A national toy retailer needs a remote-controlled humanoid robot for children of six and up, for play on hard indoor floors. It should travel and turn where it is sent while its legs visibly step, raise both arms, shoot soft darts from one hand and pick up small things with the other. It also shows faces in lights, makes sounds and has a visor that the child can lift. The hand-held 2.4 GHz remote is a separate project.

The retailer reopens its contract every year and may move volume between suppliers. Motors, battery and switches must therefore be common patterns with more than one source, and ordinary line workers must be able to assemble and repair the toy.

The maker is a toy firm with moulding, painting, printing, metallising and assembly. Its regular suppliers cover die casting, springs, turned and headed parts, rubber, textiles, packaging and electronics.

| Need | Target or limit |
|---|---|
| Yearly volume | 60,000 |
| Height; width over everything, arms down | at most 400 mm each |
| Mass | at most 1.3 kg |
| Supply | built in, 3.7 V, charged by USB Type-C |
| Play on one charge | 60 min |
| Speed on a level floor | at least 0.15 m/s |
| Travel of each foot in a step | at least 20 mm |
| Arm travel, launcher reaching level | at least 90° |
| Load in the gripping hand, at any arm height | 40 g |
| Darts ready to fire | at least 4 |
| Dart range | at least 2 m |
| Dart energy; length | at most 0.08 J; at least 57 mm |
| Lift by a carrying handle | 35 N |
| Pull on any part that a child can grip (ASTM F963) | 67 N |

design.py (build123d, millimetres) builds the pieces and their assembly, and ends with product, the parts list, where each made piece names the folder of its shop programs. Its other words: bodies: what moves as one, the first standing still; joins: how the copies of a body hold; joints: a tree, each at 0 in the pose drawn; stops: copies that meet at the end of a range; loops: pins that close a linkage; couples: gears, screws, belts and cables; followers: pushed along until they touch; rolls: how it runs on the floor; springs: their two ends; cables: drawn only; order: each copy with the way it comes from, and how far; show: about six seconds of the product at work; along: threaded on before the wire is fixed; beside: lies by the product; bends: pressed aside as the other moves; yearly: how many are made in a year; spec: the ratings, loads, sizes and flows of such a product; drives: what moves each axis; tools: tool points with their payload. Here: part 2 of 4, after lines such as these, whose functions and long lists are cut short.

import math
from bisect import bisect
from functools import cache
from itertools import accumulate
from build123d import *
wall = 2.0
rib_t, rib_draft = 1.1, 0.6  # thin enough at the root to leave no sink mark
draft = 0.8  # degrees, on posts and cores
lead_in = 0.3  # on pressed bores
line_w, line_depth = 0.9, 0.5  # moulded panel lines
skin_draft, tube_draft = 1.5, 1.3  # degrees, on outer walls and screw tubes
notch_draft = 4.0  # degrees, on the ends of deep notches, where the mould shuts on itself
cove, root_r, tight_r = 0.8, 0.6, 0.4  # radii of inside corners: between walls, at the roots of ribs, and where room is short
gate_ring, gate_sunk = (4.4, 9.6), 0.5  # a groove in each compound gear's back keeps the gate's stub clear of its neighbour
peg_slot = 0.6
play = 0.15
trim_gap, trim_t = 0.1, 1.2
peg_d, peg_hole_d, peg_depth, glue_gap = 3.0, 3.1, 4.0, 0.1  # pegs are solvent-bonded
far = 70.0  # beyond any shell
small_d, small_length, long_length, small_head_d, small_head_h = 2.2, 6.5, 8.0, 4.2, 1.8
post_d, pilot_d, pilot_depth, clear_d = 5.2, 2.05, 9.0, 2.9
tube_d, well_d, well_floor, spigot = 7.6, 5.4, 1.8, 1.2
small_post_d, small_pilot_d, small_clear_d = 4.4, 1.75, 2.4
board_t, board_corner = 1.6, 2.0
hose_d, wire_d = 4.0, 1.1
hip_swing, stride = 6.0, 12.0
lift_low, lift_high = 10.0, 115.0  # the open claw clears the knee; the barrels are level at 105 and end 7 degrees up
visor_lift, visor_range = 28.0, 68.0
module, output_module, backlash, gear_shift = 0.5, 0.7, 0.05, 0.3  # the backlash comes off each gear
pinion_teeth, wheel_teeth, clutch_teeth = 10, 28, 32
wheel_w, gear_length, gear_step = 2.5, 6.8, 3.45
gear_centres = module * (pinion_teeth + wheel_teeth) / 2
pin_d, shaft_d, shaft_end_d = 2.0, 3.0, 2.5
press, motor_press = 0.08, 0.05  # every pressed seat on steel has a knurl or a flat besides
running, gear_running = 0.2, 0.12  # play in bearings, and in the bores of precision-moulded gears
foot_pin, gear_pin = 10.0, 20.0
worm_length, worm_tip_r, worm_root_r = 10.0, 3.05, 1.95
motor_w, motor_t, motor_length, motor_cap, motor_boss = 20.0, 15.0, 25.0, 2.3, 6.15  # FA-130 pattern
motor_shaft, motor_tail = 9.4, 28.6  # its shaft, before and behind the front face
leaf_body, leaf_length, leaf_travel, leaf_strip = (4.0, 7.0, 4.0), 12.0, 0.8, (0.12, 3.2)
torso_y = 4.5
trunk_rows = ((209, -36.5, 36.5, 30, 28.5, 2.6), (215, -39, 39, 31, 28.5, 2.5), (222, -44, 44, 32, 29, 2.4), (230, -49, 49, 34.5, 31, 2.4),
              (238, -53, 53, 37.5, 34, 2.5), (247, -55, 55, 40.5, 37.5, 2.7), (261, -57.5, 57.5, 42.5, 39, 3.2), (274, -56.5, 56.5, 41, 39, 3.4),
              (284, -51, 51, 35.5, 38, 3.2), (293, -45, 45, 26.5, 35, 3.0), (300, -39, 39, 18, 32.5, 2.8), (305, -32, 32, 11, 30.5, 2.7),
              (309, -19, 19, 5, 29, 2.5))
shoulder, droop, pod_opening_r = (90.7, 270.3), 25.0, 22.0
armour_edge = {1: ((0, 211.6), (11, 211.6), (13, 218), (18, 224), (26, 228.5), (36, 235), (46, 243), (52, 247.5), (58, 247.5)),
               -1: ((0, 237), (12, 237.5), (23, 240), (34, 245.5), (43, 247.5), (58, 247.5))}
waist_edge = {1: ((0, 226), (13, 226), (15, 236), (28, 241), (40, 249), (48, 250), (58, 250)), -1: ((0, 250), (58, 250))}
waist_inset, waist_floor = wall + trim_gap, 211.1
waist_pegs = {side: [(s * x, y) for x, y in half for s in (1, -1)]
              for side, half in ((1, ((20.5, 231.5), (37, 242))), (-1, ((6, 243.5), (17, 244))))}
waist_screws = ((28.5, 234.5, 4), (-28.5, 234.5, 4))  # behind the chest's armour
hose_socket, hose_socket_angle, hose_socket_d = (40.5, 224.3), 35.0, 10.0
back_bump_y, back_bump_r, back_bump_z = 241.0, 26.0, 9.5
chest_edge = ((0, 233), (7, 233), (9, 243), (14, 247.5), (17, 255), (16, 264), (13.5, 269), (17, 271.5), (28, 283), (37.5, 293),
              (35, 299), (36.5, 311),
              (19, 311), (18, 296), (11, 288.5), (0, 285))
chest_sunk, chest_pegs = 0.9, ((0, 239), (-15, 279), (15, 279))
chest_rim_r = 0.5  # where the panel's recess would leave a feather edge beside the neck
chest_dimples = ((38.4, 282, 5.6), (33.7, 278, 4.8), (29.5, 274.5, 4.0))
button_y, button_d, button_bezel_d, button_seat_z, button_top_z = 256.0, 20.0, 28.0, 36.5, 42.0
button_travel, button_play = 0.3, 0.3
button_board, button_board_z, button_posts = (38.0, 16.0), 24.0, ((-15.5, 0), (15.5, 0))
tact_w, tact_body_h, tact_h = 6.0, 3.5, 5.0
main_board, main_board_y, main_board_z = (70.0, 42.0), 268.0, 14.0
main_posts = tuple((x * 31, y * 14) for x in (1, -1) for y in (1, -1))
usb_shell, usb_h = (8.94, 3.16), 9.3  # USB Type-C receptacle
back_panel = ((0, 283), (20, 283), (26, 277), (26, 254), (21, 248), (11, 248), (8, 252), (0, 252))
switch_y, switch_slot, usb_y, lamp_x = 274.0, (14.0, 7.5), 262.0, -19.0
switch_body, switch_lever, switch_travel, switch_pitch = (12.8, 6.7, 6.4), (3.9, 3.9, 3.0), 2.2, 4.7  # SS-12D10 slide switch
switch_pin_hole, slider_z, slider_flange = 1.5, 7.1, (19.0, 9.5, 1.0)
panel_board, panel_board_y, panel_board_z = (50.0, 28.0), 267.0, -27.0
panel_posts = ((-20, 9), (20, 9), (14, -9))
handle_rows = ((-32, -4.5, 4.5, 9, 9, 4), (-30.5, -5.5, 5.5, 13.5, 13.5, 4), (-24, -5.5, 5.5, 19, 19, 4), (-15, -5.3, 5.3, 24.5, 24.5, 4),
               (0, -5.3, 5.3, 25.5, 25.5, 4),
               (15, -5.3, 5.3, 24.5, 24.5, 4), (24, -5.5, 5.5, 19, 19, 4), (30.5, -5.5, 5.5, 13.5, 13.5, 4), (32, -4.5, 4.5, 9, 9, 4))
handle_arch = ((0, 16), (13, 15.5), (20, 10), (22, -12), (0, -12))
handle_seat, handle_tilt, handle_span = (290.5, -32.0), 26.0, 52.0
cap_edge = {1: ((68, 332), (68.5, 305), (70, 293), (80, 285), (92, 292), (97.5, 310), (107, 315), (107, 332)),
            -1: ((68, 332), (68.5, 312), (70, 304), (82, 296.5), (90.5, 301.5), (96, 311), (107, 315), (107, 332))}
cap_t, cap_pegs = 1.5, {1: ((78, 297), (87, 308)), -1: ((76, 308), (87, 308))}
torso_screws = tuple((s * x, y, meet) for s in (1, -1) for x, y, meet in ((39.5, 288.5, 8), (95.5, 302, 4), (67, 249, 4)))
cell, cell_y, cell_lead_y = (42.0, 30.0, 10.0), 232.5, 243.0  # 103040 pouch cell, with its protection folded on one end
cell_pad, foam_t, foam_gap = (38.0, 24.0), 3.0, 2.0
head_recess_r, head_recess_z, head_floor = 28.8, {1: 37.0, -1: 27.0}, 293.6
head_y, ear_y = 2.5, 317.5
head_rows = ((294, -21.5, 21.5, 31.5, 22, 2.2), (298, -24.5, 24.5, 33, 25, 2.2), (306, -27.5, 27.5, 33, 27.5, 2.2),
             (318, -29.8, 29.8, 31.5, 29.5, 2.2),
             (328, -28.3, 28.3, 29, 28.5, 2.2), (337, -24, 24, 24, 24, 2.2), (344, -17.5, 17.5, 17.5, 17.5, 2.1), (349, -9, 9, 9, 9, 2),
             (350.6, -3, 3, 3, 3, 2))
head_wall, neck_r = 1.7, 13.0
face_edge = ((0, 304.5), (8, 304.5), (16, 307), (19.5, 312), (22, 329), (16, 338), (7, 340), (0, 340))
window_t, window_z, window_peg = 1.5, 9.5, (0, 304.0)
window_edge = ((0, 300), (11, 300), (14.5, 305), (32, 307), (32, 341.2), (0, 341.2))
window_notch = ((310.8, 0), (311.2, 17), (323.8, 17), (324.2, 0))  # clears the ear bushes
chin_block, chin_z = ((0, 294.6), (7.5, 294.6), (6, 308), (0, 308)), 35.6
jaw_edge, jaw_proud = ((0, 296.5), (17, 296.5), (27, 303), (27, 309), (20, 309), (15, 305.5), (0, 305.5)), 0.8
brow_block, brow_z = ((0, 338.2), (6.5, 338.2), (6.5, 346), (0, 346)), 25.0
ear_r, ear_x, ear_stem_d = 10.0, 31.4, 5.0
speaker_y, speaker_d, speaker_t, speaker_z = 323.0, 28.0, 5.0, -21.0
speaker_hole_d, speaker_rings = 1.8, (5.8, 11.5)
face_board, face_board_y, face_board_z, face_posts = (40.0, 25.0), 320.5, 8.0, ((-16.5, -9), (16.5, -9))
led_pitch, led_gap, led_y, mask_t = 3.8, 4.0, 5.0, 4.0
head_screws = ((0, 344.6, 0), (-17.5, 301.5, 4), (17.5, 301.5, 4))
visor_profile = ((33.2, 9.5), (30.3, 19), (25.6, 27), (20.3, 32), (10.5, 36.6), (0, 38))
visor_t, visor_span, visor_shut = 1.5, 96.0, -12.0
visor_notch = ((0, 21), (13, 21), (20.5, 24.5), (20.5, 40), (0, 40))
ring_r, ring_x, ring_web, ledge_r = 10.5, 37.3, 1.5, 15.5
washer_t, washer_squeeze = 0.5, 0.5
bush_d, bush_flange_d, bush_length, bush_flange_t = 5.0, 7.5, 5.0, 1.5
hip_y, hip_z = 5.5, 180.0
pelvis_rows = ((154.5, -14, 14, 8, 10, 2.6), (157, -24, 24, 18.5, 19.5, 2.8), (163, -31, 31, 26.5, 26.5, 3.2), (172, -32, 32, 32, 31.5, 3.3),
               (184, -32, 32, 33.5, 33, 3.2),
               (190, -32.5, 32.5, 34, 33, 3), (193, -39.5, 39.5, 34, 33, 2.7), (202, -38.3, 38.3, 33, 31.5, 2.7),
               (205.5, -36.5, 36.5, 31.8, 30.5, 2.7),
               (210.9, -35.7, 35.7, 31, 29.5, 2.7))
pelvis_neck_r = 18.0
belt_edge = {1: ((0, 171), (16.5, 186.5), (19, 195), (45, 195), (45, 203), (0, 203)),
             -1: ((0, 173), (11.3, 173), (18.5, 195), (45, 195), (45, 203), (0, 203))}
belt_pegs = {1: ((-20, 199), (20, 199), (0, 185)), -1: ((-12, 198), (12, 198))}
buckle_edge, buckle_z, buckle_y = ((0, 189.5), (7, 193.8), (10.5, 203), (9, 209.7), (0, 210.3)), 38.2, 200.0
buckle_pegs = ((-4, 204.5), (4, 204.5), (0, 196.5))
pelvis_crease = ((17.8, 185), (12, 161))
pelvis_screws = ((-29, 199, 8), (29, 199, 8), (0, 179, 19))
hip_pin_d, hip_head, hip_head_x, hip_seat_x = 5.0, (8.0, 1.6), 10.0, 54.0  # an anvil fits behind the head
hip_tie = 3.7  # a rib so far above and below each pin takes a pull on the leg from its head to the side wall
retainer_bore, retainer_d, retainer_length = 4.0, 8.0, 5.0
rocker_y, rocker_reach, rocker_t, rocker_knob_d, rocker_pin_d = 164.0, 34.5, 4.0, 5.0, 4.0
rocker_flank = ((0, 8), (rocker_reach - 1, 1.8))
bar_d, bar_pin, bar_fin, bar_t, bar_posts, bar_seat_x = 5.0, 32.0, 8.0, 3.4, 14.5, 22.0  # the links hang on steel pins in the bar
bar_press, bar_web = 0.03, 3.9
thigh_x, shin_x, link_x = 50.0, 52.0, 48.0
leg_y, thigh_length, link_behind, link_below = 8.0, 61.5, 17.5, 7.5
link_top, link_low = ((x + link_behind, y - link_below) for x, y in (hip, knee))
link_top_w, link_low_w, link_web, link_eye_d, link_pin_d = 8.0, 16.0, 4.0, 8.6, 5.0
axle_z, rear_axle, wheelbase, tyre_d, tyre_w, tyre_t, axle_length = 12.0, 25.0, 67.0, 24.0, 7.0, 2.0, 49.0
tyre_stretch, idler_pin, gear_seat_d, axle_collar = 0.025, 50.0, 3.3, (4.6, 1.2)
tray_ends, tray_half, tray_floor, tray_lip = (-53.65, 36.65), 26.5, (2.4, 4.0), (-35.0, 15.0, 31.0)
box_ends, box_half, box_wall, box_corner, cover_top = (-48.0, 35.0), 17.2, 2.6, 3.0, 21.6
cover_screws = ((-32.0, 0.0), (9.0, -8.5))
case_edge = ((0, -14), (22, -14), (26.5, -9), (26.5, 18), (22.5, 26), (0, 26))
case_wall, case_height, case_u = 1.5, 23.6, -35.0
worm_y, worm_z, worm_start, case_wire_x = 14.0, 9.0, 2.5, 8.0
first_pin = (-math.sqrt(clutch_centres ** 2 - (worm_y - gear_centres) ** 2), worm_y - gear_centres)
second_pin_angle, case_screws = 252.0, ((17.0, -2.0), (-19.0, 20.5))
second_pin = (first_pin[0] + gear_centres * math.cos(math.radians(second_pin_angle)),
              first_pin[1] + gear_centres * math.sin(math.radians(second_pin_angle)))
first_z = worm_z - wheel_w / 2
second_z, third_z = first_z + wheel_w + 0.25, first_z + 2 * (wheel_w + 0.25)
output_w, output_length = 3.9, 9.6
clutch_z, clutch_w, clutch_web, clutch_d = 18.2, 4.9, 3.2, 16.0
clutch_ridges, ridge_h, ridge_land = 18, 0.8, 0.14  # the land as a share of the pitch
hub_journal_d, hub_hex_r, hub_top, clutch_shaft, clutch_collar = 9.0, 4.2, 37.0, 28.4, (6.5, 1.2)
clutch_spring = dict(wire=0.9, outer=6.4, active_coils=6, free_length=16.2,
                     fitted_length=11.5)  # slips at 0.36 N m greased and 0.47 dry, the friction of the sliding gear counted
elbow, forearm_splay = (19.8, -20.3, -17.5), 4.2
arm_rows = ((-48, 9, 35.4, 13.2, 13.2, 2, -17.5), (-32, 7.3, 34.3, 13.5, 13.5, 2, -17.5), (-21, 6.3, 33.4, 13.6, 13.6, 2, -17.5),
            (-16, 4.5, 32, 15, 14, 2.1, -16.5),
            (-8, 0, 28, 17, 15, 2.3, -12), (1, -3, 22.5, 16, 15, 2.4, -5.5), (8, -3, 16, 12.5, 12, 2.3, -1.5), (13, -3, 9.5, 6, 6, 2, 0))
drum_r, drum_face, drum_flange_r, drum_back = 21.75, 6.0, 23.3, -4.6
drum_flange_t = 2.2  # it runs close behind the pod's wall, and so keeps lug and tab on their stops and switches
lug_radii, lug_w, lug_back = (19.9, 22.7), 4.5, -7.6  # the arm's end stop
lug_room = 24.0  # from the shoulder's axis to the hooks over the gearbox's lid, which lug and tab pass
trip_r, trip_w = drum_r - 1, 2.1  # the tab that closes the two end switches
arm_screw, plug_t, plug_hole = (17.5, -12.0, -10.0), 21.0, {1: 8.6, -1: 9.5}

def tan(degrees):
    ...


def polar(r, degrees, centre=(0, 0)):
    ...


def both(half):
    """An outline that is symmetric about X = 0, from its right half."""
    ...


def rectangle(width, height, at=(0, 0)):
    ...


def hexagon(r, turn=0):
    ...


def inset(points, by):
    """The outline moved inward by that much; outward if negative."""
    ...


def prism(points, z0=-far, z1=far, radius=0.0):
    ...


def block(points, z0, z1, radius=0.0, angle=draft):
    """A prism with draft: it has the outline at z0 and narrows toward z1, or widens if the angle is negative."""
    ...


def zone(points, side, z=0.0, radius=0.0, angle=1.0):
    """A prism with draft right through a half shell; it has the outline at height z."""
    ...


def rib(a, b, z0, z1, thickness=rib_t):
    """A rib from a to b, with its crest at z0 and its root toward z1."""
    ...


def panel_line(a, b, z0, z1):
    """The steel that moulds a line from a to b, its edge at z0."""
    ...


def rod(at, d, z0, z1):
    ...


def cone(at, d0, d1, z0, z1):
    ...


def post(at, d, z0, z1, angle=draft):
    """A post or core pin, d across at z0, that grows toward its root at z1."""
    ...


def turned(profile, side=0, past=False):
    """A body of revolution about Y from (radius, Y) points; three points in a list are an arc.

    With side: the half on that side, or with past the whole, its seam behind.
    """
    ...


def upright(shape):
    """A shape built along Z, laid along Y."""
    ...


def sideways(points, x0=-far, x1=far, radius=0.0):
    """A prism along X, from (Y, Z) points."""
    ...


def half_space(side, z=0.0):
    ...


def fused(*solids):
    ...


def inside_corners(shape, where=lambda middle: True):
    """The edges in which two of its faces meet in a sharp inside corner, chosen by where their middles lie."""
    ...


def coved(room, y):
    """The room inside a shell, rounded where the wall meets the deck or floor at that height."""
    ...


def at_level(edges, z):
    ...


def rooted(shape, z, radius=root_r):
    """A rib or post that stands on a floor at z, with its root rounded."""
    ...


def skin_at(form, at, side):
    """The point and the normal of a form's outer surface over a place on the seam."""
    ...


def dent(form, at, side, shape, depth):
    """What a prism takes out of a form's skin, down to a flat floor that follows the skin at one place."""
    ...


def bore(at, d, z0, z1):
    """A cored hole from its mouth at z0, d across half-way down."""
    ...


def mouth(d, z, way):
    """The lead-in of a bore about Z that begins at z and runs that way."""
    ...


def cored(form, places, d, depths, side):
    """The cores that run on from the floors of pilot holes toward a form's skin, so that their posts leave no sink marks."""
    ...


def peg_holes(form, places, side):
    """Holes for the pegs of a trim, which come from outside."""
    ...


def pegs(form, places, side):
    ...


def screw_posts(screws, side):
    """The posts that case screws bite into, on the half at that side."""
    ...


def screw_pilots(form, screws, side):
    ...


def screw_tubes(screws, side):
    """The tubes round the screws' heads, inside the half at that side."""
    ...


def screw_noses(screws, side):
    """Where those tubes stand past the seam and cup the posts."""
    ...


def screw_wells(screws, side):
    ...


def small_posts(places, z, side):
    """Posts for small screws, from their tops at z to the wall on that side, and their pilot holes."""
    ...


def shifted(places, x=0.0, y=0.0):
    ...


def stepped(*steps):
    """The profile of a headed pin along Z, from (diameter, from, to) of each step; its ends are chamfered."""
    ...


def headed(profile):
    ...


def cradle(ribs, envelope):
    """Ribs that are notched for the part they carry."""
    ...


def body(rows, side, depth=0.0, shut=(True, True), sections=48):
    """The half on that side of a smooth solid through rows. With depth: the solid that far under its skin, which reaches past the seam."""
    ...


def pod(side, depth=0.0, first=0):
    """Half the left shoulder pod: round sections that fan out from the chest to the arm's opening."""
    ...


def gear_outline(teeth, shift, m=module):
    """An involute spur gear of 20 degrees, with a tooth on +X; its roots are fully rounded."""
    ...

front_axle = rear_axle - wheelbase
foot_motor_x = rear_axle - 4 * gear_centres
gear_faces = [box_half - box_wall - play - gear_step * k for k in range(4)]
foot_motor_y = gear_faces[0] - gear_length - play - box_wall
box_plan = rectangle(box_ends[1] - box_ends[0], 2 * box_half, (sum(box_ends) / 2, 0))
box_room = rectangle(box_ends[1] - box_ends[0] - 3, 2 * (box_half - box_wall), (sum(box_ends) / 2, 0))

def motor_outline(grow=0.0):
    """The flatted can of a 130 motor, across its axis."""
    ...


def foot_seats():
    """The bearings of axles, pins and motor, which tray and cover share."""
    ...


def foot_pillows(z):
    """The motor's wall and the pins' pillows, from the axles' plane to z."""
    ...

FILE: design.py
def make_sole_tray():
    (low, top), (front, back), point = tray_floor, tray_ends, tray_half * tan(notch_draft)
    end = foot_motor_y - motor_length - motor_cap - 0.2
    with BuildPart() as tray:
        with BuildSketch(Plane.XY.offset(low)):
            Polygon((back, -tray_half), (back + point, 0), (back, tray_half), (front, tray_half), (front - point, 0), (front, -tray_half), align=None)
        extrude(amount=top - low)
        add(block(box_plan, axle_z, top, box_corner, -draft).cut(block(box_room, axle_z, top, box_corner - 1.5)))
        add([*foot_pillows(top), rib((foot_motor_x - 4, end - 1.5), (foot_motor_x + 4, end - 1.5), axle_z + 2, top, 3),
             *(post(at, post_d - 0.4, axle_z, top) for at in cover_screws)])
        fillet(at_level(inside_corners(tray.part), top), cove)
        with BuildSketch(Plane.XY.offset(low)):
            with Locations((rear_axle - wheelbase / 2, 0)), GridLocations(wheelbase, 2 * box_half + tyre_w + 1, 2, 2):
                Rectangle(20, tyre_w + 0.7)
        extrude(amount=axle_z, mode=Mode.SUBTRACT)
        for s in (1, -1):
            lip = sideways([(s * y, z)
                            for y, z in ((24.8, top), (tray_half, top), (tray_half, 4.6), (tray_lip[2], 4.6), (tray_lip[2], 6.3), (24.8, 6.3))])
            add(lip & block(rectangle(tray_lip[1] - tray_lip[0] - 5, far, ((tray_lip[0] + tray_lip[1] + 3) / 2, 0)), top, axle_z, angle=3))
        add([rib((front_axle - 4, y), (front_axle + 4, y), axle_z + 3, top, 1.2) for y in (idler_pin / 2 + 0.72, -idler_pin / 2 - 0.72)])
        add(block(rectangle(pin_d + 1, 6, (foot_motor_x, end - 1.5)), axle_z - 1.5, axle_z + 3, angle=-3), mode=Mode.SUBTRACT)  # for the shaft's tail
        add([*foot_seats(), *(bore(at, small_pilot_d, axle_z + 0.5, top + 0.5) for at in cover_screws)], mode=Mode.SUBTRACT)
    return tray.part


def make_gear_cover():
    under = cover_top - 1.6
    with BuildPart() as cover:
        add(block(box_plan, axle_z, cover_top, box_corner))
        fillet(at_level(cover.edges(), cover_top), 3 * cove)
        add(block(box_room, axle_z, under, box_corner - 1.5), mode=Mode.SUBTRACT)
        add([*foot_pillows(under), *(post(at, tube_d - 0.6, axle_z, under) for at in cover_screws)])
        fillet(at_level(inside_corners(cover.part), under), cove)
        add([*foot_seats(), *(post(at, small_head_d + 0.5, axle_z + 1.5, far) for at in cover_screws),
             *(rod(at, small_clear_d, 0, far) for at in cover_screws)], mode=Mode.SUBTRACT)
    return cover.part


def compound_gear(width, length, m=module):
    """A wheel of that width, with a pinion of module m."""
    with BuildPart() as gear:
        extrude(gear_outline(wheel_teeth, -gear_shift), width)
        extrude(gear_outline(pinion_teeth, gear_shift, m), length)
        Hole((pin_d + gear_running) / 2)
        add(post((0, 0), gate_ring[1], gate_sunk, -1, 10).cut(post((0, 0), gate_ring[0], -1, gate_sunk + 1, 10)), mode=Mode.SUBTRACT)
    return gear.part


def make_compound_gear():
    return compound_gear(wheel_w, gear_length)


def make_worm_wheel():
    return compound_gear(wheel_w, third_z - first_z - 0.1)


def make_output_pinion():
    """The last compound gear of a shoulder, which bears the clutch's torque."""
    return compound_gear(output_w, output_length, output_module)


def make_motor_pinion():
    """It is pressed on until the shaft's end is flush."""
    with BuildPart() as pinion:
        extrude(gear_outline(pinion_teeth, gear_shift), wheel_w + 1)
        Hole((pin_d - motor_press) / 2)
        add(mouth(pin_d - motor_press, wheel_w + 1, -1), mode=Mode.SUBTRACT)
    return pinion.part


def make_axle_gear():
    with BuildPart() as gear:
        extrude(gear_outline(wheel_teeth, -gear_shift), wheel_w)
        add(post((0, 0), 2 * gear_seat_d, gear_length, 0))
        Hole((gear_seat_d - press) / 2)
        add(mouth(gear_seat_d - press, gear_length, -1), mode=Mode.SUBTRACT)
    return gear.part


# The gear passes freely over the axle's end, and stops on its collar; the wheels stop on its shoulders
wheel_seat, gear_seat = axle_length / 2 - tyre_w, (gear_faces[3] - gear_length, gear_faces[3])
axle_profile = stepped((shaft_end_d, -axle_length / 2, -wheel_seat), (shaft_d, -wheel_seat, gear_seat[0] - axle_collar[1]),
                       (axle_collar[0], gear_seat[0] - axle_collar[1], gear_seat[0]), (gear_seat_d, *gear_seat),
                       (shaft_d, gear_seat[1], wheel_seat), (shaft_end_d, wheel_seat, axle_length / 2))


def make_axle():
    return headed(axle_profile)


def make_wheel():
    rim, bore = tyre_d / 2 - tyre_t, (shaft_end_d - press) / 2
    with BuildPart() as wheel:
        with BuildSketch(Plane.XZ):
            Polygon((bore, 0), (rim + 0.8, 0), (rim + 0.8, 1), (rim + 0.1, 1), (rim, tyre_w), (rim - 1.4, tyre_w), (rim - 1.5, 1.6),
                    (3.1, 1.6), (3, tyre_w), (bore + lead_in, tyre_w), (bore, tyre_w - lead_in), align=None)
            fillet(vertices().group_by(Axis.Y)[2], cove)
        revolve(axis=Axis.Z)
    return wheel.part


def make_idler():
    """A hard front wheel. Each turns by itself on its pin and slips sideways easily, so that the rear tyres can steer."""
    r, bore = tyre_d / 2, (shaft_d + running) / 2
    with BuildPart() as idler:
        with BuildSketch(Plane.XZ):
            Polygon((bore, 0), (r - 0.6, 0), (r, tyre_w / 2), (r - 0.6, tyre_w), (r - 2.1, tyre_w), (r - 2.2, 1.8), (3.2, 1.8), (3.1, tyre_w),
                    (bore + lead_in, tyre_w), (bore, tyre_w - lead_in), align=None)
            fillet(vertices().group_by(Axis.Y)[1], cove)
        revolve(axis=Axis.Z)
    return idler.part


def make_tyre():
    r, seat = tyre_d / 2, (tyre_d / 2 - tyre_t) * (1 - tyre_stretch)
    with BuildPart() as tyre:
        with BuildSketch(Plane.XZ):
            with BuildLine():
                Polyline((r - 0.5, tyre_w), (seat, tyre_w), (seat + 0.1, 1), (r - 0.5, 1))
                ThreePointArc((r - 0.5, 1), (r, (tyre_w + 1) / 2), (r - 0.5, tyre_w))
            make_face()
        revolve(axis=Axis.Z)
    return tyre.part


# ---------------------------------------------------------------- pelvis; the front is side 1

def hex_neck(r, y0, y1, side, depth=0.0):
    """Half a hexagonal neck along Y, with a corner on the seam, so that it can't turn in its saddle."""
    return upright(prism(hexagon(r - depth / math.cos(math.pi / 6)), y0 - 1,
                         y1 + 1)) & block(rectangle(far, y1 - y0, (0, (y0 + y1) / 2)), -side * bool(depth), side * (r + 1))


def neck_saddle(r, y0, y1, z, side):
    """The notch for such a neck, whose own seam lies at z."""
    reach = r + play
    half = [(reach + 0.1, -side * 5), *((x, z + side * y) for x, y in (polar(reach, 0), polar(reach, 60)))]
    return upright(prism([(x, -y) for x, y in (*half, *((-x, y) for x, y in half[::-1]))], y0, y1))


def across(d, y, z=0.0, x0=-far, x1=far):
    """A rod along X."""
    return Plane.YZ * rod((y, z), d, x0, x1)


pelvis_top = pelvis_rows[-1][0]
waist_deck = waist_floor + wall + 0.25
hip_rib_x, hip_rib_y = hip_head_x + play + rib_t / 2, {1: hip_z - 10, -1: hip_z - 5}


@cache
def pelvis_form(side, depth=0.0):
    shell = coved(body(pelvis_rows, side, depth), pelvis_top - depth) if depth else body(pelvis_rows, side)
    return shell.fuse(hex_neck(pelvis_neck_r, pelvis_top - 4, waist_deck + 1.8 + 2 * depth, side, depth))


def rocker_angle(swing):
    return math.degrees(math.asin((hip_z - rocker_y) * tan(swing) / rocker_reach))


def rocker_stop(side, hand):
    """What lies beyond the flank of the rocker's arm at the end of the stride."""
    flank = [Vector(*p).rotate(Axis.Z, rocker_angle(stride)) for p in rocker_flank]
    edge = [flank[0], flank[0] + (flank[1] - flank[0]) * 2, Vector(far, 20), Vector(0, 20)]
    return upright(prism([(hand * p.X, -side * p.Y) for p in edge], rocker_y - 5, rocker_y + 5))


def pelvis_openings(side):
    """The notches for hip shaft, rocker, link bar and wires, and the rocker's bearings."""
    ways = [block([(s * x, rocker_y + y) for x, y in rectangle(20, rocker_t + 1, (34, 0))], -side * 2,
                  side * 8).cut(rocker_stop(side, s)) for s in (1, -1)]
    if side < 0:
        ways += pair([block(rectangle(20, bar_fin + 0.6, (35, link_top[1])), 2, -link_behind - bar_fin / 2 - 0.3, angle=0.5),
                      block(rectangle(4, rocker_t + 1, (bar_seat_x, rocker_y)), 2, -9)])
    return [*ways, *pair([across(hip_pin_d + running, hip_z, 0, hip_head_x - 1, far)]),
            Pos(0, rocker_y) * upright(rod((0, 0), rocker_pin_d + running, -rocker_t / 2 - 3, rocker_t / 2 + 3))]

def pelvis_half(side):
    form = pelvis_form(side)
    ribs = [rib((-6, y), (6, y), -side, side * far) for y in (rocker_y - rocker_t / 2 - 0.85, rocker_y + rocker_t / 2 + 0.85)]
    ribs += pair([rib((x, low), (x, hip_z + above), -side, side * far)
                  for x, low, above in ((hip_rib_x, hip_rib_y[side], 13), (bar_seat_x, hip_z - 10 if side > 0 else link_top[1] - 8, 9))])
    if side > 0:
        ribs += pair([rib((hip_rib_x, y), (thigh_x, y), -side, side * far) for y in (hip_z - hip_tie, hip_z + hip_tie)])
    bar_seat = block(rectangle(6, bar_fin + 0.5, (bar_seat_x, link_top[1])), 2, -link_behind - bar_fin / 2 - 0.1, angle=0.5)
    creases = [line.cut(body(pelvis_rows, side, line_depth)) for line in pair([panel_line(*pelvis_crease, 15, 40)])] if side > 0 else []
    posts, pilots = small_posts([(s * bar_posts, link_top[1]) for s in (1, -1)], -link_behind - bar_t / 2, -1)
    with BuildPart() as pelvis:
        add(form)
        add(pelvis_form(side, wall).cut(*ribs,
                                        *(screw_posts(pelvis_screws,
                                                      side) if side > 0 else screw_tubes(pelvis_screws, side) + posts)), mode=Mode.SUBTRACT)
        fillet(inside_corners(pelvis.part, lambda p: any(r.distance_to(p) < 0.01 for r in ribs)), root_r)
        add(hex_neck(pelvis_neck_r + 2, waist_deck, waist_deck + 1.8, side).cut(hex_neck(pelvis_neck_r, 0, 300, side, wall / 2)))
        if side > 0:
            add([*screw_pilots(form, pelvis_screws, side), *peg_holes(form, buckle_pegs, side), *creases], mode=Mode.SUBTRACT)
        else:
            add(screw_noses(pelvis_screws, side))
            add([*screw_wells(pelvis_screws, side), *pilots, *pair([bar_seat])], mode=Mode.SUBTRACT)
        add([*pelvis_openings(side), *peg_holes(form, belt_pegs[side], side)], mode=Mode.SUBTRACT)
    return pelvis.part


def make_pelvis_front():
    return pelvis_half(1)


def make_pelvis_rear():
    return pelvis_half(-1)


def belt_trim(side):
    with BuildPart() as trim:
        add(body(pelvis_rows, side, -trim_gap - trim_t))
        add(zone(both(belt_edge[side]), side, 25), mode=Mode.INTERSECT)
        add(body(pelvis_rows, side, -trim_gap).cut(*pegs(pelvis_form(side), belt_pegs[side], side)), mode=Mode.SUBTRACT)
        add([prism(inset(both(buckle_edge), 0.15), 0, far, 3)] if side > 0 else [rod(s, well_d, 0, -far) for s in pelvis_screws], mode=Mode.SUBTRACT)
    return trim.part


def make_belt_front():
    return belt_trim(1)


def make_belt_rear():
    return belt_trim(-1)


def make_buckle():
    """A cap whose rim sits on the pelvis all round, in a notch of the belt."""
    edge, base, pins = both(buckle_edge), 27.0, pegs(pelvis_form(1), buckle_pegs, 1)
    with BuildPart() as buckle:
        add([block(edge, base, buckle_z - 0.8, 3, 3), block(inset(edge, 3), buckle_z - 1.7, buckle_z, 2, 15)])
        add([block(inset(edge, 1.6), base - 1, buckle_z - 2.4, 1.5, 3).cut(*pins), body(pelvis_rows, 1, -trim_gap).cut(*pins)], mode=Mode.SUBTRACT)
        add(prism([polar(4, 30 + 120 * k, (0, buckle_y + 2)) for k in range(3)], buckle_z - 0.5, far, 0.6), mode=Mode.SUBTRACT)
    return buckle.part


def make_rocker():
    with BuildPart() as rocker:
        add(block(both([*((x, -y) for x, y in rocker_flank), *rocker_flank[::-1]]), 0, rocker_t / 2))
        add([cone((s * rocker_reach, 0), rocker_knob_d, rocker_knob_d - rocker_t * tan(stride), 0, rocker_t / 2) for s in (1, -1)])
        add(pair([block([(4, -4.6), (22, -1.3), (22, 1.3), (4, 4.6)], rocker_t / 4, rocker_t, angle=-2)]), mode=Mode.SUBTRACT)
        mirror(about=Plane.XY)
        Cylinder(rocker_pin_d / 2, rocker_t + 5)
        Hole(0.9)
    return rocker.part


hip_pin_profile = stepped((hip_head[0], hip_head_x - hip_head[1], hip_head_x), (hip_pin_d, hip_head_x, hip_seat_x),
                          (retainer_bore, hip_seat_x, hip_seat_x + retainer_length))


def make_hip_pin():
    return headed(hip_pin_profile)


def make_hip_retainer():
    with BuildPart() as retainer:
        with BuildSketch(Plane.XZ):
            bore = (retainer_bore - press) / 2
            Polygon((bore + 0.2, 0), (retainer_d / 2, 0), (retainer_d / 2 - 0.07, retainer_length), (bore, retainer_length), (bore, 0.3), align=None)
        revolve(axis=Axis.Z)
    return retainer.part


bar_end = link_x + link_top_w / 2


def bar_sockets():
    """The bores for the links' steel pins, which bottom in them."""
    return pair([across(bar_d - bar_press, 0, 0, bar_end - bar_pin, far)])


def make_link_bar():
    shoulder_x = link_x - link_top_w / 2 - 0.3
    with BuildPart() as bar:
        with BuildSketch():
            Rectangle(2 * bar_posts + 9, 6)
            Rectangle(2 * hip_rib_x + 4, bar_web, align=(Align.CENTER, Align.MAX))
            with Locations((0, hip_rib_y[-1] - 0.5 - link_top[1])):
                Rectangle(2 * hip_rib_x + rib_t + 1.2, bar_fin, align=(Align.CENTER, Align.MIN), mode=Mode.SUBTRACT)
            with Locations((0, pelvis_screws[2][1] - link_top[1])):
                Circle(tube_d / 2 + 1.6, mode=Mode.SUBTRACT)
        extrude(amount=bar_t / 2, both=True)
        add(pair([across(bar_fin, 0, 0, bar_end - bar_pin - 2, shoulder_x)]))
        add(bar_sockets(), mode=Mode.SUBTRACT)
        with GridLocations(2 * bar_posts, 1, 2, 1):
            Hole(small_clear_d / 2)
    return bar.part


# ---------------------------------------------------------------- torso and waist

shoulder_frame = Location(Plane((*shoulder, 0), x_dir=(0, 0, -1), z_dir=(*polar(1, -droop), 0)))
drum_frame = Rot(0, 0, -90 - droop)
handle_frame = Location(Plane((0, *handle_seat), x_dir=(1, 0, 0),
                              z_dir=(0, math.sin(math.radians(handle_tilt)), -math.cos(math.radians(handle_tilt)))))
handle_legs = [(s * handle_span / 2, 0) for s in (1, -1)]


def pair(shapes):
    """Each shape and its mirror image on the robot's other side."""
    return [copy for shape in shapes for copy in (shape, shape.mirror(Plane.YZ))]


def trunk(side, depth=0.0):
    return body(trunk_rows, side, depth, (False, True))


def chest_zone(grow=0.0):
    return zone(inset(both(chest_edge), -grow), 1, 35, angle=-1.5)


def handle_pads(depth):
    """The flat seats under the handle's legs; with depth, what lies behind them."""
    return [zone(rectangle(14 + 2 * depth, 14 + 2 * depth, (x, handle_seat[0] + 0.5)), -1, 30, 1.5, -1) & handle_frame * half_space(1, -depth)
            for x, _ in handle_legs]


@cache
def torso_form(side, depth=0.0):
    if side > 0:
        chest = trunk(side, depth).cut(chest_zone(depth).cut(trunk(side, waist_inset + depth * 0.9)))
        if not depth:
            x, y = ((a + b) / 2 for a, b in zip(*chest_edge[9:11]))
            chest = chest.fillet(chest_rim_r, [chest.edges().sort_by_distance(skin_at(trunk(side), (s * x, y), side)[0])[0] for s in (1, -1)])
    else:
        chest = trunk(side, depth).cut(*handle_pads(depth))
    return chest.fuse(*pair([pod(side, depth)]))


def head_recess_zone(side):
    plan = [(s * x, -side * z) for s, x, z in ((1, head_recess_r + 1, -60), (1, head_recess_r - 1, head_recess_z[side]),
                                               (-1, head_recess_r - 1, head_recess_z[side]), (-1, head_recess_r + 1, -60))]
    return upright(prism(plan, head_floor - 1, 330, head_recess_r)) & block(rectangle(80, 60, (0, head_floor + 30)), -side, side * 46)


def torso_openings(side):
    """The openings for the arms' drums and the head, and the neck's saddle."""
    return [*pair([shoulder_frame * rod((0, 0), 2 * pod_opening_r, -4, 10)]), head_recess_zone(side),
            neck_saddle(neck_r, head_floor - 4, head_floor + 2, torso_y - head_y, side)]


def gearcase_cradle(side):
    """Ribs in the left pod that hold its gearbox in every direction."""
    flat = Pos(*shoulder) * Rot(0, 0, -droop)
    low, high, half, length = case_edge[0][1], case_edge[-1][1], case_edge[2][0], case_height + case_wall
    envelope = block(rectangle(length + 2 * play + 0.6, high - low + 2 * play + 0.6, (case_u + length / 2, (low + high) / 2)), -side * 3,
                     side * (half + 0.1))
    ribs = [rib((case_u + u, low - 20), (case_u + u, high + 20), side * 12, side * far)
            for u in (9, 18)] + [rib((case_u - 5, 3), (case_u + length + 1.7, 3), side * 17, side * far)]
    lug_way = block(rectangle(8, 8, (case_u + length + 1, 3)), 0, side * lug_room)
    return [flat * solid for solid in cradle(cradle(ribs, envelope), lug_way)]


def arm_stop(side):
    """The rib in the left pod that the drum's lug meets: behind it when the arm hangs, in front when the arm is fully raised."""
    u, thick = lug_back + 1, 2.0
    if side > 0:
        x, z = polar(lug_radii[1], lift_high)
        return [drum_frame * r for r in (rib((x - 9, u), (x - 0.05, u), z - 2, far, thick), rib((x - 3, u - 2.2), (x - 3, u), z - 1.5, far))]
    crest = Vector(lug_radii[0], -lug_w).rotate(Axis.Z, lift_low).Y - 0.05
    return [drum_frame * rib(a, b, crest, -far, thick) for a, b in (((lug_radii[0] - 1, u), (24.5, u)), ((23.6, u + 0.3), (28, u - 4.5)))]


def torso_half(side):
    form, edge = torso_form(side), both([*armour_edge[side], (58, 200), (0, 200)])
    ribs = [*pair([*gearcase_cradle(side), *(Pos(shoulder) * r for r in arm_stop(side))]),
            rib((-33, head_floor - 1), (33, head_floor - 1), -side, side * far, 1.8)]
    ribs += pair([rib((head_recess_r + 1.1, head_floor - 1), (head_recess_r + 1.1, ear_y), -side, side * far)])
    ribs += pegs(trunk(side, waist_inset), waist_pegs[side], side)
    if side > 0:
        main = small_posts(shifted(main_posts, y=main_board_y), main_board_z, 1)
        small = small_posts(shifted(button_posts, y=button_y), button_board_z + board_t, 1)
        ribs += [*screw_posts(torso_screws, side), *main[0], *small[0], post((0, button_y), button_d + 4.5, button_seat_z, far)]
        holes = [*screw_pilots(form, torso_screws, side), *main[1], *small[1], post((0, button_y), button_d + 0.4, button_seat_z - 1, far),
                 *cored(form, shifted(main_posts, y=main_board_y), small_pilot_d - 0.15, [main_board_z + small_length] * len(main_posts), side),
                 post((0, button_y), button_d + 3.6, button_seat_z, 30),
                 *peg_holes(trunk(side, waist_inset), chest_pegs, side), *(dent(form, d, side, rod(d, d[2], 0, far), 0.6) for d in chest_dimples)]
    else:
        posts, pilots = small_posts(shifted(panel_posts, y=panel_board_y), panel_board_z - board_t, -1)
        ribs += [*screw_tubes(torso_screws, side), *posts]
        holes = [*screw_wells(torso_screws, side), *pilots, prism(both(back_panel), -far, 0, 1).cut(trunk(side, 0.7)),
                 prism(rectangle(*switch_slot, (0, switch_y)), -far, -30, 1),
                 prism(inset(rectangle(*usb_shell, (0, usb_y)), -0.2), -far, -30, 1.6), rod((lamp_x, usb_y), 3.3, -far, -30),
                 *(prism(rectangle(clear_d, 4.4, (x, handle_seat[0] - 0.45)), -far, -26, 1.3) for x, _ in handle_legs)]
    holes += pair(peg_holes(pod(side), cap_pegs[side], side))
    with BuildPart() as torso:
        add(form)
        add(torso_form(side, wall).cut(*ribs), mode=Mode.SUBTRACT)
        if side < 0:
            add(screw_noses(torso_screws, side))
        add([*holes, *torso_openings(side), zone(edge, side, 25, angle=-1)], mode=Mode.SUBTRACT)
    return torso.part


def make_torso_front():
    return torso_half(1)


def make_torso_rear():
    return torso_half(-1)


def hose_boss(profile, side=0, past=False):
    return Pos(hose_socket) * Rot(0, 0, -90 - hose_socket_angle) * turned(profile, side, past)


def back_bump():
    return Pos(0, back_bump_y, -back_bump_z) * Solid.make_sphere(back_bump_r) & half_space(-1, -20)


@cache
def waist_form(side, depth=0.0):
    r, skin = hose_socket_d / 2, trunk(side, waist_inset + depth * 0.9)
    floor = block(rectangle(200, 200, (0, waist_floor + depth + 100)), -side * bool(depth), side * far)
    if depth:
        return coved((skin & floor).solid(), waist_floor + depth)
    sockets = pair([hose_boss([(0, 0), (r, 0), (r, 2.6), (r - 1, 3.8), (0, 3.8)], side)])
    return ((skin.fuse(back_bump() & trunk(side,
                                           wall * 0.2) & prism(both([*shifted(armour_edge[side], y=-0.3), (58, 200),
                                                                     (0, 200)]))) if side < 0 else skin) & floor).fuse(*sockets)


def waist_openings(side):
    bore = [(0, -6), (hose_d / 2 + 0.1, -6), (hose_d / 2 + 0.1, 6), (0, 6)]
    return [*pair([hose_boss(bore, side, True)]), neck_saddle(pelvis_neck_r, waist_floor - 2, waist_deck + 1, torso_y - hip_y, side)]


def cell_box():
    """The walls round the cell, with a lead-in and a notch for its leads, and the ribs under its rear pad."""
    width, height, thick = cell
    room = rectangle(width + 1, height + 1, (0, cell_y))
    hollow = [block(room, 0, -far, angle=rib_draft), block(inset(room, -0.45), -0.2, -1.7, angle=20),
              block(rectangle(6, 6, (-width / 2, cell_lead_y)), 0, 1 - thick)]
    box = fused(block(inset(room, -1.2), -0.3, -far, angle=-rib_draft).cut(*hollow),
                *(rib((x, cell_y - height / 2 - 1), (x, cell_y + 7), -thick - foam_gap, -far) for x in (-12, 0, 12)))
    return box.fillet(root_r, inside_corners(box, lambda p: p.Z < -2 * thick))


def waist_peg_holes(side):
    """The holes for the torso's pegs. The outer pair in front are slots, which take up the shrinkage between them."""
    skin, places = trunk(side, waist_inset), waist_pegs[side]
    if side < 0:
        return peg_holes(skin, places, side)
    slots = [block(inset(rectangle(peg_hole_d + peg_slot, peg_hole_d, at), 3 * tan(draft)), (z := skin_at(skin, at, side)[0].Z) - peg_depth - 3, z + 3,
                   peg_d / 2, -draft) for at in places[2:]]
    return [*peg_holes(skin, places[:2], side), *slots]


def waist_half(side):
    """The two halves are screwed together round the pelvis's neck and the cell; the torso's pegs hold them."""
    skin, low = trunk(side, waist_inset), cell_y - cell_pad[1] / 2
    if side > 0:
        ribs = [*screw_tubes(waist_screws, side), *pair([rib((x, low - 2), (x, top), foam_gap, far) for x, top in ((9.5, 225), (16.5, 235))])]
    else:
        ribs = [cell_box(), *screw_posts(waist_screws, side)]
    with BuildPart() as waist:
        add(waist_form(side))
        add(waist_form(side, wall).cut(*ribs), mode=Mode.SUBTRACT)
        fillet(inside_corners(waist.part, lambda p: abs(p.X) < cell[0] / 2 + 3 and abs(p.Y - cell_y) < cell[1] / 2 + 3 and side * p.Z > 18), tight_r)
        add(zone(both([*waist_edge[side], (58, 320), (0, 320)]), side, 20, angle=-1), mode=Mode.SUBTRACT)
        add([*waist_openings(side), half_space(-side), *waist_peg_holes(side)], mode=Mode.SUBTRACT)
        if side > 0:
            add(screw_noses(waist_screws, side))
        add(screw_wells(waist_screws, side) if side > 0 else screw_pilots(skin, waist_screws, side), mode=Mode.SUBTRACT)
    return waist.part


def make_waist_front():
    return waist_half(1)


def make_waist_rear():
    return waist_half(-1)


def make_chest_panel():
    r, floor = button_d / 2 + 0.2, trunk(1, waist_inset - trim_gap)
    bezel = Pos(0, button_y) * turned([(0, 36), (button_bezel_d / 2 + 0.5, 36), (button_bezel_d / 2 - 0.5, button_top_z + 0.4),
                                       (0, button_top_z + 0.4)]).rotate(Axis.X, 90)
    with BuildPart() as panel:
        add(trunk(1, chest_sunk))
        add(chest_zone(-0.2) & half_space(1), mode=Mode.INTERSECT)
        add(bezel)
        add([floor.cut(*pegs(trunk(1, waist_inset), chest_pegs, 1)), head_recess_zone(1), bore((0, button_y), 2 * r + 0.1, 36, 46),
             cone((0, button_y), 2 * r - 1, button_bezel_d - 2.4, button_top_z - 1.2, button_top_z + 0.6)], mode=Mode.SUBTRACT)
    return panel.part


def make_chest_button():
    r, stem = button_d / 2, button_board_z + board_t + tact_h - button_seat_z
    top = button_top_z - button_seat_z
    with BuildPart() as button:
        with BuildSketch(Plane.XZ):
            Polygon((0, stem), (1.4, stem), (1.5, top - 1.8), (r - 2.6, top - 2.2), (r - 1.5, top - 3), (r - 1.4, -button_play - 1.3),
                    (r + 1.5, -button_play - 1.3), (r + 1.5, -button_play), (r, -button_play), (r - 0.1, top - 1.8),
                    (r - 2, top - 0.6), (6, top - 0.4), (5.6, top), (3.4, top), (3, top - 0.4), (2, top), (0, top + 0.2), align=None)
        revolve(axis=Axis.Z)
    return button.part


def shoulder_cap(side):
    with BuildPart() as cap:
        add(pod(side, -trim_gap - cap_t, 12))
        add(zone(cap_edge[side], side, 30, 9, -2), mode=Mode.INTERSECT)
        add(pod(side, -trim_gap, 10).cut(*pegs(pod(side), cap_pegs[side], side)), mode=Mode.SUBTRACT)
    return cap.part


@cache
def make_left_cap_front():
    return shoulder_cap(1)


@cache
def make_left_cap_rear():
    return shoulder_cap(-1)


def make_right_cap_front():
    return mirror(make_left_cap_front(), Plane.YZ)


def make_right_cap_rear():
    return mirror(make_left_cap_rear(), Plane.YZ)


def handle_form(depth=0.0):
    return body(handle_rows, 1, depth).rotate(Axis.Z, 90)


def handle_opening():
    return Plane.XZ * prism(both(handle_arch), -10, 10, 5)


def make_handle():
    with BuildPart() as handle:
        add(handle_form())
        add(handle_form(1.7).cut(*(post(at, post_d - 0.2, -1.5, far) for at in handle_legs)), mode=Mode.SUBTRACT)
        add([handle_opening(), *(bore(at, pilot_d, -1, pilot_depth + 3) for at in handle_legs)], mode=Mode.SUBTRACT)
    return handle.part


def make_switch_slider():
    """Its flange runs behind the back wall, which keeps it on the switch's lever."""
    width, height, top = switch_slot[0] - switch_travel - 0.4, switch_slot[1] - 0.5, 3.5
    with BuildPart() as slider:
        with BuildSketch():
            RectangleRounded(*slider_flange[:2], 1)
        extrude(amount=slider_flange[2])
        add(block(rectangle(width, height), 0.5, top, 0.8, 1))
        with BuildSketch(Plane.XY.offset(top)):
            with GridLocations(2.4, 1, 4, 1):
                Rectangle(1.2, height - 1)
        extrude(amount=0.8)
        with BuildSketch():
            Rectangle(switch_lever[0] - press, switch_lever[1] - press)
        extrude(amount=switch_body[2] + switch_lever[2] - slider_z, mode=Mode.SUBTRACT)
    return slider.part


def make_cell_pad():
    with BuildPart() as pad:
        Box(*cell_pad, foam_t)
    return pad.part


# ---------------------------------------------------------------- head

def sideways_turned(profile, side=0, past=False):
    """A body of revolution about the ears' axis, from (radius, X) points."""
    return Pos(0, ear_y) * Rot(0, 0, -90) * turned(profile, side, past)


def visor_stop(side):
    """The ledge beside the ear that the visor's edge meets: in front when it is shut, behind when it is open."""
    slope = tan(visor_shut) if side > 0 else -tan(1)
    plan = [(ear_y, 0), (ear_y + ledge_r * slope, side * ledge_r), (ear_y - 6.5, side * (ledge_r - 1.5)), (ear_y - 8, 0)]
    return sideways(plan, 24, far) & block(rectangle(2 * ear_x - 0.3, 30, (0, ear_y)), 0, side * 20)


@cache
def head_form(side, depth=0.0):
    neck_end = head_floor - 4 - 2 * depth
    parts = [body(head_rows, side, depth), hex_neck(neck_r, neck_end, head_floor + 4, side, depth)]
    if not depth:
        parts += pair([sideways_turned([(0, 24), (ear_r + 1, 24), (ear_r, ear_x - 0.2), (5, ear_x + washer_t - 0.1),
                                        (0, ear_x + washer_t - 0.1)], side), visor_stop(side)])
    return fused(*parts)


def head_openings(side):
    """The seats of the ear bushes."""
    low, top = ear_x - bush_length - 0.1, ear_x - bush_length + bush_flange_t + 0.05
    flange_r, r = (bush_flange_d + running) / 2, (bush_d + 0.1) / 2
    return pair([sideways_turned([(0, low), (flange_r, low), (flange_r, top), (r, top), (r, 40), (0, 40)], side, True)])


def head_half(side):
    ribs = pair([rib((ear_x - bush_length - 0.8, ear_y - 4), (ear_x - bush_length - 0.8, ear_y + 4), -side, side * far)])
    if side > 0:
        ribs += [*screw_posts(head_screws, side), *pegs(body(head_rows, side, head_wall), [window_peg], side)]
        blocks = [block(both(chin_block), 30, chin_z, 1, 5), body(head_rows, side, -jaw_proud) & block(both(jaw_edge), 0, 40, angle=1),
                  block(both(brow_block), 12, brow_z, 1, 3) & sideways([(330, 0), (330, 26), (340, 25), (347, 16), (347, 0)])]
        face = block(inset(both(face_edge), 1.5), 10, 40, 2, -8).cut(*(zone(inset(both(b), 0.1), 1, 30) for b in (chin_block, brow_block)))
        holes = [face, *screw_pilots(head_form(side), head_screws, side)]
    else:
        posts, pilots = small_posts(shifted(face_posts, y=face_board_y), face_board_z, -1)
        seat = post((0, speaker_y), speaker_d + 2.6, speaker_z + 3,
                    -far).cut(post((0, speaker_y), speaker_d + 0.1, speaker_z, 0), post((0, speaker_y), speaker_d - 3.6, -40, 0))
        ribs += [*screw_tubes(head_screws, side), *posts, seat]
        grille = [(0, speaker_y), *(polar(speaker_rings[0], 60 * k, (0, speaker_y)) for k in range(6)),
                  *(polar(speaker_rings[1], 45 * k, (0, speaker_y)) for k in range(8))]
        blocks, holes = [], [*screw_wells(head_screws, side), *pilots, *(rod(at, speaker_hole_d, speaker_z, -far) for at in grille)]
    with BuildPart() as head:
        add([head_form(side), *blocks])
        add(head_form(side, head_wall).cut(*ribs), mode=Mode.SUBTRACT)
        add(hex_neck(neck_r + 2, head_floor - 4, head_floor - 2.25, side).cut(hex_neck(neck_r, 0, 300, side, head_wall / 2)))
        if side < 0:
            add([*screw_noses(head_screws, side), *(post(at, small_post_d, face_board_z, 0) for at in shifted(face_posts, y=face_board_y))])
        add([*holes, *head_openings(side)], mode=Mode.SUBTRACT)
    return head.part


def make_head_front():
    return head_half(1)


def make_head_rear():
    return head_half(-1)


def make_face_window():
    peg_end = skin_at(body(head_rows, 1, head_wall), window_peg, 1)[0].Z - peg_depth
    with BuildPart() as window:
        add(body(head_rows, 1, head_wall + trim_gap))
        add(block(both(window_edge), window_z, 40, angle=-1), mode=Mode.INTERSECT)
        add([body(head_rows, 1, head_wall + trim_gap + window_t), post(window_peg, peg_hole_d, peg_end, far),
             sideways(window_notch)], mode=Mode.SUBTRACT)
    return window.part


face_leds = [(s * (led_gap + led_pitch * i), led_y + led_pitch * j) for s in (1, -1) for i in range(4) for j in (-1, 0, 1)]


def make_light_mask():
    with BuildPart() as mask:
        with BuildSketch():
            with Locations((0, led_y)):
                RectangleRounded(2 * (led_gap + 3.6 * led_pitch), 3.3 * led_pitch, 1.5)
            with Locations(*face_leds):
                Circle(1.35, mode=Mode.SUBTRACT)
        extrude(amount=mask_t - 1)
        with BuildSketch():
            with Locations(*((x, y / 2 - 1.5) for x, y in face_posts)):
                RectangleRounded(5.6, 11.6, 1)
            with Locations(*face_posts):
                Circle(small_clear_d / 2, mode=Mode.SUBTRACT)
        extrude(amount=1.2)
    return mask.part

def visor_form(depth=0.0):
    """The visor's dome about X, from its front edge over +Z to the end of its stop lugs; the crown stands proud of the cheeks."""
    x_r = [(x - depth * x / 34, r - depth * r / 38) for x, r in visor_profile]
    proud = 0.5 if not depth else 0
    cheek = [Vector(x, 0, r) for x, r in x_r[:4]]
    crown = [Vector(s * x, 0, r + proud) for s, part in ((1, x_r[3:]), (-1, x_r[4:2:-1])) for x, r in part]
    other = [Vector(-p.X, 0, p.Z) for p in cheek[::-1]]
    edges = [Edge.make_spline(cheek), Edge.make_line(cheek[-1], crown[0]), Edge.make_spline(crown), Edge.make_line(crown[-1], other[0]),
             Edge.make_spline(other)] if proud else [
        Edge.make_spline([*cheek, *crown[1:-1], *other])]
    ends = [other[-1], Vector(other[-1].X, 0, 0), Vector(cheek[0].X, 0, 0), cheek[0]]
    face = Face(Wire([*edges, *(Edge.make_line(a, b) for a, b in zip(ends, ends[1:]))]))
    return Solid.revolve(face.rotate(Axis.X, visor_span / 2 + 2 * depth), 181 - visor_shut - visor_range + 4 * depth, Axis((0, 0, 0), (-1, 0, 0)))


def visor_eyes():
    """The bores of the visor's rings, from outside."""
    inner = ear_x + washer_t
    return pair([Rot(0, 0, -90) * turned([(0, inner - 0.2), (ear_stem_d / 2 + 0.1, inner - 0.2), (ear_stem_d / 2 + 0.1, inner + ring_web),
                                          (ring_r - 2, inner + ring_web),
                                          (ring_r - 2 + (far - inner) * tan(tube_draft), far), (0, far)])])


def visor_gap():
    """The room between the visor's rings, which narrows toward the dome."""
    return block(inset(rectangle(2 * (ear_x + washer_t), 2 * far), -far * tan(draft)), -far, far)


def make_visor():
    inner = ear_x + washer_t
    ring = Rot(0, 0, -90) * turned([(0, inner - 1), (ring_r, inner - 1), (ring_r - 0.15, ring_x - 0.8), (ring_r - 0.9, ring_x - 0.1),
                                    (0, ring_x + 0.6)])
    behind = [(y, y / tan(visor_span / 2)) for y in (ledge_r + 0.5, far)] + [(far, -5), (ledge_r, -5)]
    between_rings = across(2 * ring_r + 1.6, 0) & visor_gap()
    with BuildPart() as visor:
        add([visor_form(), *pair([ring])])
        add([visor_form(visor_t), block(both([(x, -y) for x, y in visor_notch]), 12, 40, angle=-3), sideways(behind), between_rings,
             *visor_eyes()], mode=Mode.SUBTRACT)
    return visor.part


def make_ear_cap():
    """Its stem carries the wave washer, which presses the visor's ring against the ear."""
    stem, r, top = 2 * washer_t + ring_web, ring_r - 2.3, ring_x + 1.3 - ear_x
    with BuildPart() as cap:
        with BuildSketch(Plane.XZ):
            Polygon((0, 0.2 - bush_length), (peg_d / 2 - 0.3, 0.2 - bush_length), (peg_d / 2, 0.5 - bush_length), (peg_d / 2, 0), (ear_stem_d / 2, 0),
                    (ear_stem_d / 2, stem), (r, stem), (r - 0.1, top - 0.6), (r - 0.7, top), (r - 1.5, top), (r - 1.8, top - 2.6), (4.4, top - 2.6),
                    (4, top - 0.2), (2.6, top - 0.2),
                    (2.3, top - 2.6), (0, top - 2.2), align=None)
        revolve(axis=Axis.Z)
    return cap.part


def make_ear_bush():
    with BuildPart() as bush:
        with BuildSketch(Plane.XZ):
            Polygon((peg_hole_d / 2, 0), (bush_flange_d / 2, 0), (bush_flange_d / 2, bush_flange_t), (bush_d / 2, bush_flange_t),
                    (bush_d / 2 - 0.06, bush_length), (peg_hole_d / 2, bush_length), align=None)
        revolve(axis=Axis.Z)
    return bush.part


# ---------------------------------------------------------------- shoulder gearbox

motor_face = first_pin[0] + 8
case_top = case_height + case_wall
hub_disc, pin_foot = clutch_z + clutch_web, case_top - 1 - gear_pin
spring_seat = clutch_z - clutch_spring["fitted_length"]
collar_z = spring_seat - clutch_collar[1]


def motor_seat():
    return Plane((motor_face, worm_y, worm_z), x_dir=(0, 1, 0), z_dir=(1, 0, 0)) * Solid.extrude(motor_outline(0.08), (0, 0, motor_length + 0.1))


def make_gearcase():
    edge, floor = both(case_edge), case_wall
    saddle = [rib((x, worm_y - 11.1), (x, worm_y + 11), worm_z, floor, 1.4) for x in (4.6, 13)]
    saddle += [rib((motor_face - 0.85, worm_y - 4.4), (motor_face - 0.8, worm_y + 11), worm_z, floor, 1.4),
               rib((x := motor_face + motor_length + motor_cap + 1.2, worm_y - 4), (x, worm_y + 4), worm_z + 2, floor, 2)]
    posts = [post(first_pin, 4.2, first_z - 0.1, floor), post(second_pin, 4.2, second_z - 0.1, floor), post((0, 0), 5.6, collar_z - play, floor),
             *(post(at, small_post_d, case_height, floor) for at in case_screws),
             rib(case_screws[1], (case_screws[1][0], case_edge[-1][1] - 1), case_height - 0.5, floor, 2.4)]
    with BuildPart() as case:
        add(block(edge, case_height, 0, 3))
        fillet(at_level(case.edges(), 0), cove + case_wall)
        add(block(inset(edge, case_wall), case_height, floor, 1.5), mode=Mode.SUBTRACT)
        fillet(at_level(case.edges(), floor), cove)
        add([rooted(shape, floor) for shape in (*saddle, *posts)])
        add([motor_seat(), across(motor_boss + 0.1, worm_y, worm_z, motor_face - 2, motor_face + 1), rod((0, 0), shaft_d + gear_running, -1, collar_z),
             block(rectangle(4, pin_d + 1, (x, worm_y)), worm_z - 1.5, worm_z + 3, angle=-3),
             *(rod(at, pin_d + 0.05, pin_foot, 15) for at in (first_pin, second_pin)),
             *(bore(at, small_pilot_d, case_height + 0.5, case_height - small_length) for at in case_screws),
             block(rectangle(3.2, 4, (case_wire_x, case_edge[0][1] + 0.5)), worm_z - 1, case_height + 1, angle=-notch_draft)], mode=Mode.SUBTRACT)
    return case.part


leaf_y = hub_journal_d / 2 + 2 + leaf_body[1] / 2
top_leaf = lift_high + math.degrees((trip_w - leaf_travel) / trip_r)  # the upper end switch, from the lower; the lid has a seat for either arm


def make_gearcase_lid():
    under = case_height
    with BuildPart() as lid:
        add(prism(both(case_edge), under, case_top, 3))
        add([post(first_pin, 4.2, third_z + output_length + 0.15, under), post(second_pin, 4.2, second_z + gear_length + 0.15, under),
             *(rib((x, worm_y - 1), (x, worm_y + 5), worm_z + motor_t / 2 + 0.05, under, 1.4) for x in (4, 13)),
             *(post((s * 23.5, 3), 2.2, under - 2, under) for s in (1, -1))])
        with BuildSketch(Plane.XY.offset(case_top)):
            with Locations(*(Rot(0, 0, a) * Pos(0, leaf_y) for a in (0, top_leaf, -top_leaf))):
                Rectangle(leaf_body[0] + 2.4, leaf_body[1] + 2.4)
                Rectangle(leaf_body[0] + glue_gap, leaf_body[1] + glue_gap, mode=Mode.SUBTRACT)
                Rectangle(1.2, leaf_body[1], align=(Align.CENTER, Align.MIN), mode=Mode.SUBTRACT)
        extrude(amount=2)
        add([rod((0, 0), hub_journal_d + play, 0, far), *(rod(at, pin_d + 0.05, 0, case_top - 0.9) for at in (first_pin, second_pin)),
             *(rod(at, small_clear_d, 0, far) for at in case_screws)], mode=Mode.SUBTRACT)
    return lid.part


def worm_bore():
    """Blind, so that the motor's shaft bottoms in it."""
    return rod((0, 0), pin_d - motor_press, -far, motor_shaft - worm_start).fuse(mouth(pin_d - motor_press, 0, 1))


def make_worm():
    lead, pitch_r = math.pi * module, gear_centres - module * (wheel_teeth / 2 - gear_shift)
    gap = lambda r: lead / 4 + 0.05 + (r - pitch_r) * tan(20)
    groove = Face(Wire.make_polygon([(r, 0, way * gap(r))
                                     for r, way in ((worm_root_r, -1), (worm_tip_r + 0.1, -1), (worm_tip_r + 0.1, 1), (worm_root_r, 1))]))
    turn = Solid.sweep(groove, Wire([Edge.make_helix(lead, lead, worm_tip_r)]), is_frenet=True)
    with BuildPart() as worm:
        add(rod((0, 0), 2 * worm_tip_r, 0, worm_length).rotate(Axis.Z, 90))
        chamfer(worm.edges().filter_by(GeomType.CIRCLE), 0.9)
        for k in range(-1, int(worm_length / lead) + 1):
            add(Pos(0, 0, k * lead) * turn, mode=Mode.SUBTRACT)
        add(worm_bore(), mode=Mode.SUBTRACT)
    return worm.part


def clutch_teeth_ring(z, grow=0.0):
    """The radial teeth of the slip clutch, hanging from z. They fill the face, and their flanks lean 45 degrees half-way out."""
    def tooth(r):
        foot, tip = (share * math.pi * r / clutch_ridges + grow for share in (1 - ridge_land, ridge_land))
        return Wire.make_polygon([(r, -foot, z), (r, -tip, z - ridge_h - grow), (r, tip, z - ridge_h - grow), (r, foot, z)])

    ridge = Solid.make_loft([tooth(5 - grow), tooth(clutch_d / 2 - 0.3 + grow)], ruled=True)
    return [ridge.rotate(Axis.Z, 360 * k / clutch_ridges) for k in range(clutch_ridges)]


def make_clutch_gear():
    with BuildPart() as gear:
        extrude(gear_outline(clutch_teeth, -gear_shift, output_module), clutch_w)
        Hole((shaft_d + gear_running) / 2)
        add([post((0, 0), clutch_d + 0.6, clutch_web, clutch_w + 1), *clutch_teeth_ring(clutch_web, 0.03)], mode=Mode.SUBTRACT)
    return gear.part


def make_clutch_hub():
    disc = case_height - 0.15 - hub_disc
    with BuildPart() as hub:
        add([rod((0, 0), clutch_d, 0, disc), *clutch_teeth_ring(0), bore((0, 0), hub_journal_d, 1, case_top + 1 - hub_disc)])
        add(block(hexagon(hub_hex_r, 90), case_top + 1 - hub_disc, hub_top - hub_disc))
        Hole((shaft_end_d - press) / 2)
        add(post((0, 0), shaft_d + 0.2, clutch_shaft - hub_disc, hub_top), mode=Mode.SUBTRACT)
    return hub.part


clutch_shaft_profile = stepped((shaft_d, 0, collar_z), (clutch_collar[0], collar_z, spring_seat), (shaft_d, spring_seat, hub_disc),
                               (shaft_end_d, hub_disc, clutch_shaft))


def make_clutch_shaft():
    return headed(clutch_shaft_profile)


def coil(spring):
    with BuildPart() as tube:
        with BuildSketch():
            Circle(spring["outer"] / 2)
            Circle(spring["outer"] / 2 - spring["wire"], mode=Mode.SUBTRACT)
        extrude(amount=spring["fitted_length"])
    return tube.part


def make_clutch_spring():
    return coil(clutch_spring)


# ---------------------------------------------------------------- upper arms; drawn for the left, hanging

forearm_frame = Pos(elbow) * Rot(0, 0, forearm_splay)
plug_peg = tuple((forearm_frame * Pos(0, -plug_t)).position)


def drum(side, depth=0.0):
    r, top = drum_r - depth, drum_face - depth
    flange = drum_back + drum_flange_t
    back = [(r, drum_back - 1), (0, drum_back - 1)] if depth else [(r, flange + 0.2), (drum_flange_r, flange), (drum_flange_r, drum_back),
                                                                   (drum_r - 3, drum_back - 0.3), (0, drum_back - 0.3)]
    return drum_frame * turned([(0, top + 0.4), [(r - 6 + depth / 2, top), (r - 2 + depth / 4, top - 1.6), (r, 1 - depth / 4)], *back],
                               side, bool(depth))


def arm_zone(u, side):
    """What lies further out along the shoulder axis than u; it narrows toward that side."""
    return drum_frame * block(inset(rectangle(300, 300, (0, u + 150)), -40 * tan(draft)), -side * 40, side * 40)


def arm_tube(side, depth=0.0):
    return body(arm_rows, side, depth, (False, False)) & (arm_zone(drum_face + depth + 0.3, side) if depth else arm_zone(drum_face - 1.5, -side))


def arm_socket():
    """The hexagon that takes the clutch hub, a flat toward each half."""
    length = hub_top - case_top - 1
    return drum_frame * upright(block(hexagon(hub_hex_r + 0.06), case_u + case_top + 1, case_u + case_top + 1 + length + 0.3))
